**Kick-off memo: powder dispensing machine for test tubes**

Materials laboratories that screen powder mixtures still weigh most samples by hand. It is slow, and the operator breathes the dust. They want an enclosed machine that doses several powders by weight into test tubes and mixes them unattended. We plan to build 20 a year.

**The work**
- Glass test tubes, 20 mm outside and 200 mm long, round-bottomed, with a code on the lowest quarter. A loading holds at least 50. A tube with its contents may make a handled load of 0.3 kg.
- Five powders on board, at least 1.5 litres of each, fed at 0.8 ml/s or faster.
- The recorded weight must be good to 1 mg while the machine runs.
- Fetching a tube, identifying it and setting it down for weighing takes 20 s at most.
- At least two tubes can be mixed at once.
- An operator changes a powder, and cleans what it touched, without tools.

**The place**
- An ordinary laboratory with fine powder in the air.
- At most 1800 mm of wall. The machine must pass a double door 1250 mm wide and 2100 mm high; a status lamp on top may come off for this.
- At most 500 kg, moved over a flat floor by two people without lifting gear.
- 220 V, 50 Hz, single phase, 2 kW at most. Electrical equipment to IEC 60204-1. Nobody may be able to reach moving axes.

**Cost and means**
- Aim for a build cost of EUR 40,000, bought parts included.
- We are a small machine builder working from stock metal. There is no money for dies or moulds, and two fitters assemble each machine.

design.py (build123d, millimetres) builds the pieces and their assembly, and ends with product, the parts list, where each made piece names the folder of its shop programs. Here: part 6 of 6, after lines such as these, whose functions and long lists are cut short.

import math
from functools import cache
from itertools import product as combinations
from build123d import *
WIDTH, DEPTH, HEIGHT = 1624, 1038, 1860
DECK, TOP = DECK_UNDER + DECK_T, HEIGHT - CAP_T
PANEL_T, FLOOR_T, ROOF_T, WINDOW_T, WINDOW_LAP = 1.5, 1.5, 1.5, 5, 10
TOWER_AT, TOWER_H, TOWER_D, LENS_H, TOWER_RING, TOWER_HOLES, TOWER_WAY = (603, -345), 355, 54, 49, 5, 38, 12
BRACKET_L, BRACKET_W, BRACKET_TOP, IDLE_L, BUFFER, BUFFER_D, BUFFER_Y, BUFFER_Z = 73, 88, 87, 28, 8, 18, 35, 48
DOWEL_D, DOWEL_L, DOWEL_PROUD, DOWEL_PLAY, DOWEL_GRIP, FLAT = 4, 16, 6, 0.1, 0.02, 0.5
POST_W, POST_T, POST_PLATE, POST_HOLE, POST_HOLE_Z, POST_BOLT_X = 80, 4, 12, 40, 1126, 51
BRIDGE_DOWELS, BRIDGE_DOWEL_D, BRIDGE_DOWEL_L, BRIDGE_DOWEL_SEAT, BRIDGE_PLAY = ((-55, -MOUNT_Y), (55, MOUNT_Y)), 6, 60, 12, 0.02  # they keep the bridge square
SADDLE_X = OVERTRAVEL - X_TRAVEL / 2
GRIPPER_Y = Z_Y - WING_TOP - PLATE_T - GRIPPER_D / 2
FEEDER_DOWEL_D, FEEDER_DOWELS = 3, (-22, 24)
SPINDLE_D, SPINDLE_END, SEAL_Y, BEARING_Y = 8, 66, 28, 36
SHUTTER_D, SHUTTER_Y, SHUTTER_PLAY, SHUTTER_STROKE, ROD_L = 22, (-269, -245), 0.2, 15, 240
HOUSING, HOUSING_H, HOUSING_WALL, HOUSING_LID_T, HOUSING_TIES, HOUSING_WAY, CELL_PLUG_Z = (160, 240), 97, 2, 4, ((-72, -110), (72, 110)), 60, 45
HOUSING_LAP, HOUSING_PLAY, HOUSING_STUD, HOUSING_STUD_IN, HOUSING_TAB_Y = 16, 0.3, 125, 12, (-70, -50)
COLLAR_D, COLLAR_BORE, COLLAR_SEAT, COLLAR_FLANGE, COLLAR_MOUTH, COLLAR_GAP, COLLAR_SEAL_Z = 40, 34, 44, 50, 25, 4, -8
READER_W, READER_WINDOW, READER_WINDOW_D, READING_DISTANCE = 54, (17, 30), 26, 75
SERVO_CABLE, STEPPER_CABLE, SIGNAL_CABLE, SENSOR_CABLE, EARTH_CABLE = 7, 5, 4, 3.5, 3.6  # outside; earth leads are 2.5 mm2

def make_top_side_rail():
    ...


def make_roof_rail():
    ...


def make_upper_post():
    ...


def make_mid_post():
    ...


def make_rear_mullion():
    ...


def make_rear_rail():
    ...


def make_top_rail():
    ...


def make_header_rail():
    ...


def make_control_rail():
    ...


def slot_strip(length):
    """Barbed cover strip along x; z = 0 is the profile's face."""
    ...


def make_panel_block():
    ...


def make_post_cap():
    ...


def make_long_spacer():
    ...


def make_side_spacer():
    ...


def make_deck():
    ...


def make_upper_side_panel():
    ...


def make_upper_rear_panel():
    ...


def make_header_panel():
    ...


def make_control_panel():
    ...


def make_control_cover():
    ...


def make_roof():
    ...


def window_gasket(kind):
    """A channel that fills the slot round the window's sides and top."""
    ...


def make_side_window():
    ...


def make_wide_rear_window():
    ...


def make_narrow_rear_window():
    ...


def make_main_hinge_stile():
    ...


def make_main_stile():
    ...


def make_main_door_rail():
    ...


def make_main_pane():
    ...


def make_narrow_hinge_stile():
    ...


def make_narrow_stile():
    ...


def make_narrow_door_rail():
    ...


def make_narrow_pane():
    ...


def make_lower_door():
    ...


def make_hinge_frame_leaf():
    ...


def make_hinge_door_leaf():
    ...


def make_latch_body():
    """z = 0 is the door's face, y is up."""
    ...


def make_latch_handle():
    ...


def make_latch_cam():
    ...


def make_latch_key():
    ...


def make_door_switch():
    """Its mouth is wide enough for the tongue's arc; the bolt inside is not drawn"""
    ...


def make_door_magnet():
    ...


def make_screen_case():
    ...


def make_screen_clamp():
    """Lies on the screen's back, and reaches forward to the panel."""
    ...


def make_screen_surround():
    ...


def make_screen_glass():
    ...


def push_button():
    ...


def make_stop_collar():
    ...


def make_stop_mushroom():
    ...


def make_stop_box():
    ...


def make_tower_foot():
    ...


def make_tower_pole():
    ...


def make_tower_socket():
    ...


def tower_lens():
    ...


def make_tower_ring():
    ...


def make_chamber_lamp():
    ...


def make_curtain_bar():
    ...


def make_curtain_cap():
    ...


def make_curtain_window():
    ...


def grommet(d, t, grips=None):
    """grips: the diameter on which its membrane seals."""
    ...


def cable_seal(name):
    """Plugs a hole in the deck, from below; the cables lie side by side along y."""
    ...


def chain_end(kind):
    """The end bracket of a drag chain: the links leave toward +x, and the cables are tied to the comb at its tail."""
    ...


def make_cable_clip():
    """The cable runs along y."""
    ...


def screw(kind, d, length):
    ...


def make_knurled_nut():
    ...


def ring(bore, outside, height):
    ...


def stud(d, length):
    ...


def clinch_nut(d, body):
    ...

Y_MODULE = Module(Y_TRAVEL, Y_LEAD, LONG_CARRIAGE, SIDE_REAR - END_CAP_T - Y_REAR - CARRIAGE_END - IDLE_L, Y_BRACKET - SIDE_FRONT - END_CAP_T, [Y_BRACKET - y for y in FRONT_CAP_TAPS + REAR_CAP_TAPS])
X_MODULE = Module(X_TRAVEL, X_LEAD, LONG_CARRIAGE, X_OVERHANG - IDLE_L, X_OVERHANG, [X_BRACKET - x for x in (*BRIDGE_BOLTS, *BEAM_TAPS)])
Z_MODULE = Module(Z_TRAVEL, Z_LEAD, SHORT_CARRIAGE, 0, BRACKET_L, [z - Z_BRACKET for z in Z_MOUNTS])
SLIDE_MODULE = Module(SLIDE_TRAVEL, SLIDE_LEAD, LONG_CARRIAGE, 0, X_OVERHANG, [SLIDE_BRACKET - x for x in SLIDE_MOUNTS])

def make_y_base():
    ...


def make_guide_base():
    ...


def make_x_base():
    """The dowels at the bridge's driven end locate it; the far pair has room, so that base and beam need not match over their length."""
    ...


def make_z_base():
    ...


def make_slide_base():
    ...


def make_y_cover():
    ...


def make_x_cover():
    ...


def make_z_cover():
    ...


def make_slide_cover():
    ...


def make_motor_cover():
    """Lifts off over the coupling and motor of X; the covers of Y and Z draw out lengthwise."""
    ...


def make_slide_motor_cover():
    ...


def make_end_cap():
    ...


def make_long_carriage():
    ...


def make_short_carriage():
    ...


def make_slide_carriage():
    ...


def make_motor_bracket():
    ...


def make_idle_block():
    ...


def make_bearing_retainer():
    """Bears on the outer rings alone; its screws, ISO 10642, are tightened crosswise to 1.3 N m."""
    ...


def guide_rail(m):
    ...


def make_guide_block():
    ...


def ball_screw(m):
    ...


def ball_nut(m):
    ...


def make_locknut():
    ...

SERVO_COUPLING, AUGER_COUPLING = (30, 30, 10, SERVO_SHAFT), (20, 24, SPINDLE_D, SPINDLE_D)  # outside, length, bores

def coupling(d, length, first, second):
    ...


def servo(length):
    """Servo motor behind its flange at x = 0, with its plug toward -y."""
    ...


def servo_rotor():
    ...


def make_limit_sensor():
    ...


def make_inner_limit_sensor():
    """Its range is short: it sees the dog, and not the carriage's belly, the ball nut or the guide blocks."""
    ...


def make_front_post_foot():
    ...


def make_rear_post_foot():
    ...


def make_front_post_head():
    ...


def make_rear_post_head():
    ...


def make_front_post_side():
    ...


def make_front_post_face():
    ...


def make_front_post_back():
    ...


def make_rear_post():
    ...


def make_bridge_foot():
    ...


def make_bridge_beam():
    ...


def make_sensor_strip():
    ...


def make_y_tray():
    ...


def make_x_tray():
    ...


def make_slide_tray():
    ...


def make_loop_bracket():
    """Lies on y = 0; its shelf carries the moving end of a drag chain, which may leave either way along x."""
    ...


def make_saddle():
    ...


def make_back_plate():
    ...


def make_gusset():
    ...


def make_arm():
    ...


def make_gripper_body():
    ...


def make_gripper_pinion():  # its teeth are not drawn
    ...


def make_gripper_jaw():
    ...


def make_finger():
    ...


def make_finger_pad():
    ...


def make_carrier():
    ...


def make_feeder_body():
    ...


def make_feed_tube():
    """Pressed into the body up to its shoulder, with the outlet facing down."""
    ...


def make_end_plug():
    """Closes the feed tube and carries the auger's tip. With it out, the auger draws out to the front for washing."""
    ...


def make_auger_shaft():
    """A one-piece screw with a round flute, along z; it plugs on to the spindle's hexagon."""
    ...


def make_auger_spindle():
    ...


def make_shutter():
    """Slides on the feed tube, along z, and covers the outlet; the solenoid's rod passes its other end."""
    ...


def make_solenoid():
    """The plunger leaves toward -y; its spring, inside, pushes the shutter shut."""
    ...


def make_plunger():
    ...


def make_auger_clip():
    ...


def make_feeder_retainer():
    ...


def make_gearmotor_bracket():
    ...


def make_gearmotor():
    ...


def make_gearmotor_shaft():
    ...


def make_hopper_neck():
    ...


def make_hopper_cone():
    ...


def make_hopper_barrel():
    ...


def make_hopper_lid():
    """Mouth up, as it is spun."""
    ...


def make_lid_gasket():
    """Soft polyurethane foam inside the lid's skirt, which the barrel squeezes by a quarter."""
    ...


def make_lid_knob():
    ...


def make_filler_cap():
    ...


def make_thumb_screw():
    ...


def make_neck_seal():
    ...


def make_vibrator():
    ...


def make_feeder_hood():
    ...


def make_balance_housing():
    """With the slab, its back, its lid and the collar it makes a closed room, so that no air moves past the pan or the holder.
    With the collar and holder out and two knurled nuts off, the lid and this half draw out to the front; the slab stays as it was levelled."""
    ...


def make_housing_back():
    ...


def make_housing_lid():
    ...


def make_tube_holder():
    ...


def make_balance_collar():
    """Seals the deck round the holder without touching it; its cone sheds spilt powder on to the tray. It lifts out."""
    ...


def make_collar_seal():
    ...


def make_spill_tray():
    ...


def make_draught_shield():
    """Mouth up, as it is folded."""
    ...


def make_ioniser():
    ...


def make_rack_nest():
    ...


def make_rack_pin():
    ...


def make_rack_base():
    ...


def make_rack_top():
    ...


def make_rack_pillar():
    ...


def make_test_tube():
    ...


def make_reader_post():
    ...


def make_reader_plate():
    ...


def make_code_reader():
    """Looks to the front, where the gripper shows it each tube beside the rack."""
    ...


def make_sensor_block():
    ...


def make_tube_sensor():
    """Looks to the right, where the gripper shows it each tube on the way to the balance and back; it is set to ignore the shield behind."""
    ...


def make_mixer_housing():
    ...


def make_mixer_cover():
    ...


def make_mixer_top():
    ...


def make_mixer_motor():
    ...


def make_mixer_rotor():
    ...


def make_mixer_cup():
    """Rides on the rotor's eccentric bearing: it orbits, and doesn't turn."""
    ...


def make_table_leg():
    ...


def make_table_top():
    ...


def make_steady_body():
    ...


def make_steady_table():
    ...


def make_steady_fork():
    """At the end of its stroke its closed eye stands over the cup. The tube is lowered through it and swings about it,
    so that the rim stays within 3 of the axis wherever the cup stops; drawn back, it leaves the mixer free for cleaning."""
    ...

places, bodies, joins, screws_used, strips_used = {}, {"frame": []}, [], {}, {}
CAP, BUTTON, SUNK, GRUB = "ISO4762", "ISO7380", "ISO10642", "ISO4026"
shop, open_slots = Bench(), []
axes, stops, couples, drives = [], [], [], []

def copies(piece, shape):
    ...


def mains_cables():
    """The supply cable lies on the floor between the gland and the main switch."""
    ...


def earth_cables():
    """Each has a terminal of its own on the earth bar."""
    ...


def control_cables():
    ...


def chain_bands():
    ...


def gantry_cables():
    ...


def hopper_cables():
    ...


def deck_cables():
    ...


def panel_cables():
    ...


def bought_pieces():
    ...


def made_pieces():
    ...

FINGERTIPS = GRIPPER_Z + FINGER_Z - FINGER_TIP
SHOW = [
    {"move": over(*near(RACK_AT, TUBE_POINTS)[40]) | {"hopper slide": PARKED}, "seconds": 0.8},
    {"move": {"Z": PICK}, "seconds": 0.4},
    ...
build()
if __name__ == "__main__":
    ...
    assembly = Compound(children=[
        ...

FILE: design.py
        places["Balance housing"][0] * make_balance_housing(),  # Balance housing-1
        places["Housing back"][0] * make_housing_back(),  # Housing back-1
        *copies("Housing stud", stud(5, HOUSING_STUD)),  # Housing stud
        *copies("Knurled nut", make_knurled_nut()),  # Knurled nut
        places["Housing lid"][0] * make_housing_lid(),  # Housing lid-1
        places["Housing grommet"][0] * grommet(12, HOUSING_WALL, SIGNAL_CABLE),  # Housing grommet-1
        places["Collar grommet"][0] * grommet(HOUSING_WAY, HOUSING_LID_T, 0.97 * COLLAR_D),  # Collar grommet-1
        *copies("Lower door", make_lower_door()),  # Lower door
        *copies("Clinch nut M5", clinch_nut(5, 8.7)),  # Clinch nut M5
        *copies("Latch body", make_latch_body()),  # Latch body
        *copies("Latch handle", make_latch_handle()),  # Latch handle
        *copies("Latch key", make_latch_key()),  # Latch key
        *copies("Hinge door leaf", make_hinge_door_leaf()),  # Hinge door leaf
        *copies("Hinge frame leaf", make_hinge_frame_leaf()),  # Hinge frame leaf
        *copies("Latch cam", make_latch_cam()),  # Latch cam
        *copies("Long spacer", make_long_spacer()),  # Long spacer
        *copies("Side spacer", make_side_spacer()),  # Side spacer
        places["Deck"][0] * make_deck(),  # Deck-1
        *copies("Cable seal", cable_seal("Cable seal")),  # Cable seal
        places["Servo cable seal"][0] * cable_seal("Servo cable seal"),  # Servo cable seal-1
        places["Feeder cable seal"][0] * cable_seal("Feeder cable seal"),  # Feeder cable seal-1
        places["Y cable seal"][0] * cable_seal("Y cable seal"),  # Y cable seal-1
        places["Bridge cable seal"][0] * cable_seal("Bridge cable seal"),  # Bridge cable seal-1
        places["Panel cable seal"][0] * cable_seal("Panel cable seal"),  # Panel cable seal-1
        *copies("Upper post", make_upper_post()),  # Upper post
        places["Mid post"][0] * make_mid_post(),  # Mid post-1
        places["Rear mullion"][0] * make_rear_mullion(),  # Rear mullion-1
        *copies("Curtain bar", make_curtain_bar()),  # Curtain bar
        *copies("Curtain window", make_curtain_window()),  # Curtain window
        *copies("Curtain cap", make_curtain_cap()),  # Curtain cap
        places["Reader post"][0] * make_reader_post(),  # Reader post-1
        places["Reader plate"][0] * make_reader_plate(),  # Reader plate-1
        places["Code reader"][0] * make_code_reader(),  # Code reader-1
        places["Reader window"][0] * ring(0, READER_WINDOW_D, 2),  # Reader window-1
        places["Sensor block"][0] * make_sensor_block(),  # Sensor block-1
        places["Tube sensor"][0] * make_tube_sensor(),  # Tube sensor-1
        places["Stop box"][0] * make_stop_box(),  # Stop box-1
        *copies("Stop collar", make_stop_collar()),  # Stop collar
        *copies("Stop mushroom", make_stop_mushroom()),  # Stop mushroom
        *copies("Table leg", make_table_leg()),  # Table leg
        *copies("Door switch", make_door_switch()),  # Door switch
        places["Spill tray"][0] * make_spill_tray(),  # Spill tray-1
        places["Ioniser"][0] * make_ioniser(),  # Ioniser-1
        places["Tube holder"][0] * make_tube_holder(),  # Tube holder-1
        places["Balance collar"][0] * make_balance_collar(),  # Balance collar-1
        places["Collar seal"][0] * make_collar_seal(),  # Collar seal-1
        places["Draught shield"][0] * make_draught_shield(),  # Draught shield-1
        places["Rack nest"][0] * make_rack_nest(),  # Rack nest-1
        *copies("Rack dowel", make_rack_pin()),  # Rack dowel
        places["Rack base"][0] * make_rack_base(),  # Rack base-1
        *copies("Rack pillar", make_rack_pillar()),  # Rack pillar
        places["Rack top"][0] * make_rack_top(),  # Rack top-1
        *copies("Test tube", make_test_tube()),  # Test tube
        *copies("Mixer motor", make_mixer_motor()),  # Mixer motor
        *copies("Mixer rotor", make_mixer_rotor()),  # Mixer rotor
        *copies("Mixer cup", make_mixer_cup()),  # Mixer cup
        *copies("Mixer housing", make_mixer_housing()),  # Mixer housing
        *copies("Mixer top", make_mixer_top()),  # Mixer top
        *copies("Mixer cover", make_mixer_cover()),  # Mixer cover
        *copies("Table top", make_table_top()),  # Table top
        *copies("Steady body", make_steady_body()),  # Steady body
        *copies("Steady table", make_steady_table()),  # Steady table
        *copies("Steady fork", make_steady_fork()),  # Steady fork
        places["Slide base"][0] * make_slide_base(),  # Slide base-1
        *copies("Slide rail", guide_rail(SLIDE_MODULE)),  # Slide rail
        *copies("Guide block", make_guide_block()),  # Guide block
        *copies("Limit sensor", make_limit_sensor()),  # Limit sensor
        *copies("Inner limit sensor", make_inner_limit_sensor()),  # Inner limit sensor
        places["Slide ball screw"][0] * ball_screw(SLIDE_MODULE),  # Slide ball screw-1
        places["Slide ball nut"][0] * ball_nut(SLIDE_MODULE),  # Slide ball nut-1
        *copies("Long carriage", make_long_carriage()),  # Long carriage
        places["Slide carriage"][0] * make_slide_carriage(),  # Slide carriage-1
        *copies("Motor bracket", make_motor_bracket()),  # Motor bracket
        *copies("Bearing 7001 outer", ring(17.2, 28, 8)),  # Bearing 7001 outer
        *copies("Bearing 7001 inner", ring(12, 17.1, 8)),  # Bearing 7001 inner
        *copies("Bearing retainer", make_bearing_retainer()),  # Bearing retainer
        *copies("Buffer", ring(0, BUFFER_D, BUFFER)),  # Buffer
        *copies("Locknut", make_locknut()),  # Locknut
        *copies("Servo coupling", coupling(*SERVO_COUPLING)),  # Servo coupling
        *copies("Servo 400 W", servo(91)),  # Servo 400 W
        *copies("Servo 400 W rotor", servo_rotor()),  # Servo 400 W rotor
        *copies("Idle block", make_idle_block()),  # Idle block
        *copies("Bearing 6000 outer", ring(15.2, 26, 8)),  # Bearing 6000 outer
        *copies("Bearing 6000 inner", ring(10, 15.1, 8)),  # Bearing 6000 inner
        *copies("Carriage dowel", ring(0, DOWEL_D, DOWEL_L)),  # Carriage dowel
        places["Slide cover"][0] * make_slide_cover(),  # Slide cover-1
        places["Slide motor cover"][0] * make_slide_motor_cover(),  # Slide motor cover-1
        places["Motor cover"][0] * make_motor_cover(),  # Motor cover-1
        *copies("End cap", make_end_cap()),  # End cap
        places["Carrier"][0] * make_carrier(),  # Carrier-1
        *copies("Feeder dowel", ring(0, FEEDER_DOWEL_D, DOWEL_L)),  # Feeder dowel
        *copies("Loop bracket", make_loop_bracket()),  # Loop bracket
        places["Slide tray"][0] * make_slide_tray(),  # Slide tray-1
        *copies("Wide chain end", chain_end("Wide")),  # Wide chain end
        *copies("Narrow chain end", chain_end("Narrow")),  # Narrow chain end
        *copies("Feeder body", make_feeder_body()),  # Feeder body
        *copies("Feed tube", make_feed_tube()),  # Feed tube
        *copies("Auger shaft", make_auger_shaft()),  # Auger shaft
        *copies("Auger spindle", make_auger_spindle()),  # Auger spindle
        *copies("End plug", make_end_plug()),  # End plug
        *copies("Solenoid", make_solenoid()),  # Solenoid
        *copies("Plunger", make_plunger()),  # Plunger
        *copies("Shutter rod", stud(4, ROD_L)),  # Shutter rod
        *copies("Shutter", make_shutter()),  # Shutter
        *copies("Lip seal", ring(SPINDLE_D - 0.2, 16.2, 5)),  # Lip seal
        *copies("Auger clip", make_auger_clip()),  # Auger clip
        *copies("Bearing 608 outer", ring(12.6, 22, 7)),  # Bearing 608 outer
        *copies("Bearing 608 inner", ring(8, 12.5, 7)),  # Bearing 608 inner
        *copies("Feeder retainer", make_feeder_retainer()),  # Feeder retainer
        *copies("Auger coupling", coupling(*AUGER_COUPLING)),  # Auger coupling
        *copies("Gearmotor bracket", make_gearmotor_bracket()),  # Gearmotor bracket
        *copies("Gearmotor", make_gearmotor()),  # Gearmotor
        *copies("Gearmotor shaft", make_gearmotor_shaft()),  # Gearmotor shaft
        *copies("Hopper neck", make_hopper_neck()),  # Hopper neck
        *copies("Hopper cone", make_hopper_cone()),  # Hopper cone
        *copies("Hopper barrel", make_hopper_barrel()),  # Hopper barrel
        *copies("Vibrator", make_vibrator()),  # Vibrator
        *copies("Neck seal", make_neck_seal()),  # Neck seal
        *copies("Thumb screw", make_thumb_screw()),  # Thumb screw
        *copies("Hopper lid", make_hopper_lid()),  # Hopper lid
        *copies("Lid gasket", make_lid_gasket()),  # Lid gasket
        *copies("Lid knob", make_lid_knob()),  # Lid knob
        *copies("Filler cap", make_filler_cap()),  # Filler cap
        places["Feeder hood"][0] * make_feeder_hood(),  # Feeder hood-1
        *copies("Front post foot", make_front_post_foot()),  # Front post foot
        *copies("Front post face", make_front_post_face()),  # Front post face
        *copies("Front post side", make_front_post_side()),  # Front post side
        *copies("Front post back", make_front_post_back()),  # Front post back
        *copies("Front post head", make_front_post_head()),  # Front post head
        *copies("Grommet", grommet(POST_HOLE, POST_T)),  # Grommet
        *copies("Rear post foot", make_rear_post_foot()),  # Rear post foot
        *copies("Rear post", make_rear_post()),  # Rear post
        *copies("Rear post head", make_rear_post_head()),  # Rear post head
        places["Y base"][0] * make_y_base(),  # Y base-1
        *copies("Y rail", guide_rail(Y_MODULE)),  # Y rail
        places["Y ball screw"][0] * ball_screw(Y_MODULE),  # Y ball screw-1
        places["Y ball nut"][0] * ball_nut(Y_MODULE),  # Y ball nut-1
        places["Servo 200 W"][0] * servo(72),  # Servo 200 W-1
        places["Servo 200 W rotor"][0] * servo_rotor(),  # Servo 200 W rotor-1
        *copies("Y cover", make_y_cover()),  # Y cover
        *copies("Bridge foot", make_bridge_foot()),  # Bridge foot
        *copies("Bridge dowel", ring(0, BRIDGE_DOWEL_D, BRIDGE_DOWEL_L)),  # Bridge dowel
        places["Guide base"][0] * make_guide_base(),  # Guide base-1
        places["Y tray"][0] * make_y_tray(),  # Y tray-1
        places["Bridge beam"][0] * make_bridge_beam(),  # Bridge beam-1
        places["X base"][0] * make_x_base(),  # X base-1
        *copies("X rail", guide_rail(X_MODULE)),  # X rail
        places["X ball screw"][0] * ball_screw(X_MODULE),  # X ball screw-1
        places["X ball nut"][0] * ball_nut(X_MODULE),  # X ball nut-1
        places["X cover"][0] * make_x_cover(),  # X cover-1
        places["X tray"][0] * make_x_tray(),  # X tray-1
        places["Sensor strip"][0] * make_sensor_strip(),  # Sensor strip-1
        places["Saddle"][0] * make_saddle(),  # Saddle-1
        places["Gusset"][0] * make_gusset(),  # Gusset-1
        places["Back plate"][0] * make_back_plate(),  # Back plate-1
        places["Z base"][0] * make_z_base(),  # Z base-1
        *copies("Z rail", guide_rail(Z_MODULE)),  # Z rail
        places["Z ball screw"][0] * ball_screw(Z_MODULE),  # Z ball screw-1
        places["Z ball nut"][0] * ball_nut(Z_MODULE),  # Z ball nut-1
        places["Short carriage"][0] * make_short_carriage(),  # Short carriage-1
        places["Servo 200 W brake"][0] * servo(110),  # Servo 200 W brake-1
        places["Servo 200 W brake rotor"][0] * servo_rotor(),  # Servo 200 W brake rotor-1
        places["Z cover"][0] * make_z_cover(),  # Z cover-1
        *copies("Cable clip", make_cable_clip()),  # Cable clip
        places["Arm"][0] * make_arm(),  # Arm-1
        places["Gripper body"][0] * make_gripper_body(),  # Gripper body-1
        *copies("Gripper jaw", make_gripper_jaw()),  # Gripper jaw
        places["Gripper pinion"][0] * make_gripper_pinion(),  # Gripper pinion-1
        *copies("Finger", make_finger()),  # Finger
        *copies("Finger pad", make_finger_pad()),  # Finger pad
        *copies("Side window", make_side_window()),  # Side window
        *copies("Side window gasket", window_gasket("Side")),  # Side window gasket
        places["Wide rear window"][0] * make_wide_rear_window(),  # Wide rear window-1
        places["Wide rear window gasket"][0] * window_gasket("Wide rear"),  # Wide rear window gasket-1
        places["Narrow rear window"][0] * make_narrow_rear_window(),  # Narrow rear window-1
        places["Narrow rear window gasket"][0] * window_gasket("Narrow rear"),  # Narrow rear window gasket-1
        places["Rear rail"][0] * make_rear_rail(),  # Rear rail-1
        places["Header rail"][0] * make_header_rail(),  # Header rail-1
        *copies("Panel block", make_panel_block()),  # Panel block
        places["Control rail"][0] * make_control_rail(),  # Control rail-1
        *copies("Top rail", make_top_rail()),  # Top rail
        *copies("Top side rail", make_top_side_rail()),  # Top side rail
        places["Roof rail"][0] * make_roof_rail(),  # Roof rail-1
        *copies("Upper side panel", make_upper_side_panel()),  # Upper side panel
        places["Upper rear panel"][0] * make_upper_rear_panel(),  # Upper rear panel-1
        places["Header panel"][0] * make_header_panel(),  # Header panel-1
        places["Control panel"][0] * make_control_panel(),  # Control panel-1
        places["Screen case"][0] * make_screen_case(),  # Screen case-1
        places["Screen surround"][0] * make_screen_surround(),  # Screen surround-1
        places["Screen glass"][0] * make_screen_glass(),  # Screen glass-1
        *copies("Screen clamp", make_screen_clamp()),  # Screen clamp
        *copies("Green button", push_button()),  # Green button
        *copies("Red button", push_button()),  # Red button
        places["Control cover"][0] * make_control_cover(),  # Control cover-1
        places["Roof"][0] * make_roof(),  # Roof-1
        places["Roof grommet"][0] * grommet(TOWER_WAY, ROOF_T),  # Roof grommet-1
        places["Tower foot"][0] * make_tower_foot(),  # Tower foot-1
        places["Tower pole"][0] * make_tower_pole(),  # Tower pole-1
        places["Tower socket"][0] * make_tower_socket(),  # Tower socket-1
        places["Green lens"][0] * tower_lens(),  # Green lens-1
        *copies("Tower ring", make_tower_ring()),  # Tower ring
        places["Yellow lens"][0] * tower_lens(),  # Yellow lens-1
        places["Red lens"][0] * tower_lens(),  # Red lens-1
        places["Chamber lamp"][0] * make_chamber_lamp(),  # Chamber lamp-1
        *copies("Post cap", make_post_cap()),  # Post cap
        *copies("Main hinge stile", make_main_hinge_stile()),  # Main hinge stile
        *copies("Main door rail", make_main_door_rail()),  # Main door rail
        *copies("Main pane", make_main_pane()),  # Main pane
        *copies("Main stile", make_main_stile()),  # Main stile
        *copies("Door magnet", make_door_magnet()),  # Door magnet
        places["Narrow hinge stile"][0] * make_narrow_hinge_stile(),  # Narrow hinge stile-1
        *copies("Narrow door rail", make_narrow_door_rail()),  # Narrow door rail
        places["Narrow pane"][0] * make_narrow_pane(),  # Narrow pane-1
        places["Narrow stile"][0] * make_narrow_stile(),  # Narrow stile-1
        places["Slot strip 48"][0] * slot_strip(48),  # Slot strip 48-1
        *copies("Slot strip 83", slot_strip(83)),  # Slot strip 83
        *copies("Slot strip 90", slot_strip(90)),  # Slot strip 90
        *copies("Slot strip 262", slot_strip(262)),  # Slot strip 262
        places["Slot strip 314"][0] * slot_strip(314),  # Slot strip 314-1
        *copies("Slot strip 328", slot_strip(328)),  # Slot strip 328
        places["Slot strip 354"][0] * slot_strip(354),  # Slot strip 354-1
        places["Slot strip 358"][0] * slot_strip(358),  # Slot strip 358-1
        places["Slot strip 380"][0] * slot_strip(380),  # Slot strip 380-1
        *copies("Slot strip 510", slot_strip(510)),  # Slot strip 510
        places["Slot strip 588"][0] * slot_strip(588),  # Slot strip 588-1
        *copies("Slot strip 590", slot_strip(590)),  # Slot strip 590
        places["Slot strip 601"][0] * slot_strip(601),  # Slot strip 601-1
        *copies("Slot strip 958", slot_strip(958)),  # Slot strip 958
        *copies("Slot strip 1112", slot_strip(1112)),  # Slot strip 1112
        places["Slot strip 1146"][0] * slot_strip(1146),  # Slot strip 1146-1
        *copies("Slot strip 1544", slot_strip(1544)),  # Slot strip 1544
        *copies("Countersunk screw M4x14", screw(SUNK, 4, 14)),  # Countersunk screw M4x14
        *copies("Countersunk screw M5x12", screw(SUNK, 5, 12)),  # Countersunk screw M5x12
        *copies("Countersunk screw M5x16", screw(SUNK, 5, 16)),  # Countersunk screw M5x16
        *copies("Set screw M4x6", screw(GRUB, 4, 6)),  # Set screw M4x6
        *copies("Set screw M4x8", screw(GRUB, 4, 8)),  # Set screw M4x8
        *copies("Cap screw M3x8", screw(CAP, 3, 8)),  # Cap screw M3x8
        *copies("Cap screw M4x10", screw(CAP, 4, 10)),  # Cap screw M4x10
        *copies("Cap screw M4x16", screw(CAP, 4, 16)),  # Cap screw M4x16
        *copies("Cap screw M4x20", screw(CAP, 4, 20)),  # Cap screw M4x20
        *copies("Cap screw M4x25", screw(CAP, 4, 25)),  # Cap screw M4x25
        *copies("Cap screw M4x30", screw(CAP, 4, 30)),  # Cap screw M4x30
        *copies("Cap screw M4x40", screw(CAP, 4, 40)),  # Cap screw M4x40
        *copies("Cap screw M4x100", screw(CAP, 4, 100)),  # Cap screw M4x100
        *copies("Cap screw M5x12", screw(CAP, 5, 12)),  # Cap screw M5x12
        *copies("Cap screw M5x16", screw(CAP, 5, 16)),  # Cap screw M5x16
        *copies("Cap screw M5x20", screw(CAP, 5, 20)),  # Cap screw M5x20
        *copies("Cap screw M5x25", screw(CAP, 5, 25)),  # Cap screw M5x25
        *copies("Cap screw M5x55", screw(CAP, 5, 55)),  # Cap screw M5x55
        *copies("Cap screw M6x14", screw(CAP, 6, 14)),  # Cap screw M6x14
        *copies("Cap screw M6x16", screw(CAP, 6, 16)),  # Cap screw M6x16
        *copies("Cap screw M6x20", screw(CAP, 6, 20)),  # Cap screw M6x20
        *copies("Cap screw M6x25", screw(CAP, 6, 25)),  # Cap screw M6x25
        *copies("Cap screw M6x30", screw(CAP, 6, 30)),  # Cap screw M6x30
        *copies("Cap screw M6x40", screw(CAP, 6, 40)),  # Cap screw M6x40
        *copies("Cap screw M6x45", screw(CAP, 6, 45)),  # Cap screw M6x45
        *copies("Cap screw M6x55", screw(CAP, 6, 55)),  # Cap screw M6x55
        *copies("Cap screw M6x130", screw(CAP, 6, 130)),  # Cap screw M6x130
        *copies("Cap screw M8x12", screw(CAP, 8, 12)),  # Cap screw M8x12
        *copies("Cap screw M8x16", screw(CAP, 8, 16)),  # Cap screw M8x16
        *copies("Cap screw M8x20", screw(CAP, 8, 20)),  # Cap screw M8x20
        *copies("Cap screw M8x25", screw(CAP, 8, 25)),  # Cap screw M8x25
        *copies("Cap screw M8x30", screw(CAP, 8, 30)),  # Cap screw M8x30
        *copies("Cap screw M8x45", screw(CAP, 8, 45)),  # Cap screw M8x45
        *copies("Button screw M3x6", screw(BUTTON, 3, 6)),  # Button screw M3x6
        *copies("Button screw M3x8", screw(BUTTON, 3, 8)),  # Button screw M3x8
        *copies("Button screw M3x10", screw(BUTTON, 3, 10)),  # Button screw M3x10
        *copies("Button screw M3x12", screw(BUTTON, 3, 12)),  # Button screw M3x12
        *copies("Button screw M4x6", screw(BUTTON, 4, 6)),  # Button screw M4x6
        *copies("Button screw M4x8", screw(BUTTON, 4, 8)),  # Button screw M4x8
        *copies("Button screw M4x10", screw(BUTTON, 4, 10)),  # Button screw M4x10
        *copies("Button screw M4x12", screw(BUTTON, 4, 12)),  # Button screw M4x12
        *copies("Button screw M4x16", screw(BUTTON, 4, 16)),  # Button screw M4x16
        *copies("Button screw M5x8", screw(BUTTON, 5, 8)),  # Button screw M5x8
        *copies("Button screw M6x10", screw(BUTTON, 6, 10)),  # Button screw M6x10
        *copies("Button screw M6x12", screw(BUTTON, 6, 12)),  # Button screw M6x12
        places["Button screw M6x16"][0] * screw(BUTTON, 6, 16),  # Button screw M6x16-1
        places["Button screw M6x20"][0] * screw(BUTTON, 6, 20),  # Button screw M6x20-1
        *copies("Button screw M8x20", screw(BUTTON, 8, 20)),  # Button screw M8x20
    ])
    product = {
        "name": "MSK-HTML-S high-throughput powder dispensing system",
        "yearly": 20,
        "pieces": made_pieces() | bought_pieces(),
        "bodies": bodies,
        "joins": joins,
        # Feet, beam and X base are bolted up and squared; then the bridge's dowel holes are drilled and reamed through them to the feet's press size,
        #   and opened to their sliding size in beam and base. The four pieces are marked, and stay one set.
        "tolerances": {"together": [["Bridge foot", "Bridge beam"], ["Bridge beam", "X base"], ["Bridge foot", "X base"]]},
        "joints": axes,
        "stops": stops,
        "couples": couples,
        "drives": drives,
        "tools": [{"on": "Gripper body-1", "at": [SADDLE_X, GRIPPER_Y, FINGERTIPS + 10], "payload_kg": 0.3}],
        # Rails. 220 V 16 A: gland, isolator, breaker, filter; then the contactor to the four servo drives (2.8 A, peak 8.4 A), and the power supply.
        #   24 V 10 A: power supply to the fuse board; F1 4 A PLC, screen, gripper, sensors, lamps and fan; F2 2 A safety relay, coils and Z brake (0.8 A), or the guard locks' pulses (0.6 A);
        #   F3 3 A feeder drivers and F4 3 A station drivers, both through the motor relay.
        # Servo drives 1 to 4: Y, X, Z and hopper slide; one hybrid cable each carries motor and encoder, and for Z the brake (24 V 0.3 A, the drive's brake output).
        #   The three sensors of each axis go to its drive's limit inputs: the limits trip 10 mm past the last working place, and from 300 mm/s, at 6 m/s2, Y stops within 8 of the 10 mm that are left.
        # Stepper drivers 1 to 5: the feeders; each cable also carries its hopper's vibrator and its shutter's solenoid (auxiliary outputs). One feeder runs at a time.
        #   Its solenoid pulls in with 1.7 A for 0.2 s, before auger and vibrator start; then its economiser holds it with 4 W.
        # Station drivers 1 and 2: one mixer and one steady each. The gripper has its own driver, on the PLC's bus.
        # PLC, upper row: gripper, code reader, tube sensor, balance (RS-232), screen, buttons.
        # PLC, lower row: supply, the drives' buses, safety relay's state, tower, lamp, ioniser, fan.
        # Stop circuit: two stop buttons, three door switches with their guard locks, and the light curtain, by the terminal strip, to both channels of the safety relay.
        #   Nothing moves until all three doors are shut and locked. At a stop its instant contacts drop the motor relay and call the servo drives' quick stop (0.05 s);
        #   0.3 s later the others drop the contactor, both safe-torque-off channels of all four drives and the 24 V of the Z brake, and only then can the locks be freed.
        #   If the mains fails, the drives' dynamic brakes stop the axes and the locks stay as they are. The curtain only keeps the machine from starting while an arm is inside.
        #   The shutters spring shut; PLC, balance and gripper stay on. The second green button resets it.
        # Earth, 2.5 mm2: from the isolator straight to the earth bar; from there a lead each to the four servo drives, the mains filter, the power supply and its 0 V,
        #   the row of 24 V drivers, both backplates, the deck, all five lower panels, the control panel and both lower doors. The rear covers' leads hang in a loop.
        #   The toothed slot nuts bond the frame; each motor cable has an earth core from its drive's earth, which bonds the motors, the modules and the hoppers.
        # The supply cable and the lower doors' earth leads lie on the floor. Under the deck all other cables lie in the wiring duct, a riser and a deck duct;
        #   none touches a plate's edge, and the one lead over the balance is clipped to the deck.
        # Drag chains, in links of 20, and their lengths between the end brackets: Y 15 x 30, R75, 540; X 15 x 20, R75, 780; Z 15 x 20, R48, 420; slide 15 x 30, R38, 520.
        "cables": mains_cables() + earth_cables() + control_cables() + gantry_cables() + hopper_cables() + deck_cables() + panel_cables() + chain_bands(),
        "order": shop.steps,
        "show": SHOW,
        "spec": {"size": [WIDTH + 32, None, TOP + ROOF_T + TOWER_H],  # over the main switch's handle
                  "grams": 360000, "volts": 220, "watts": 2000},
    }
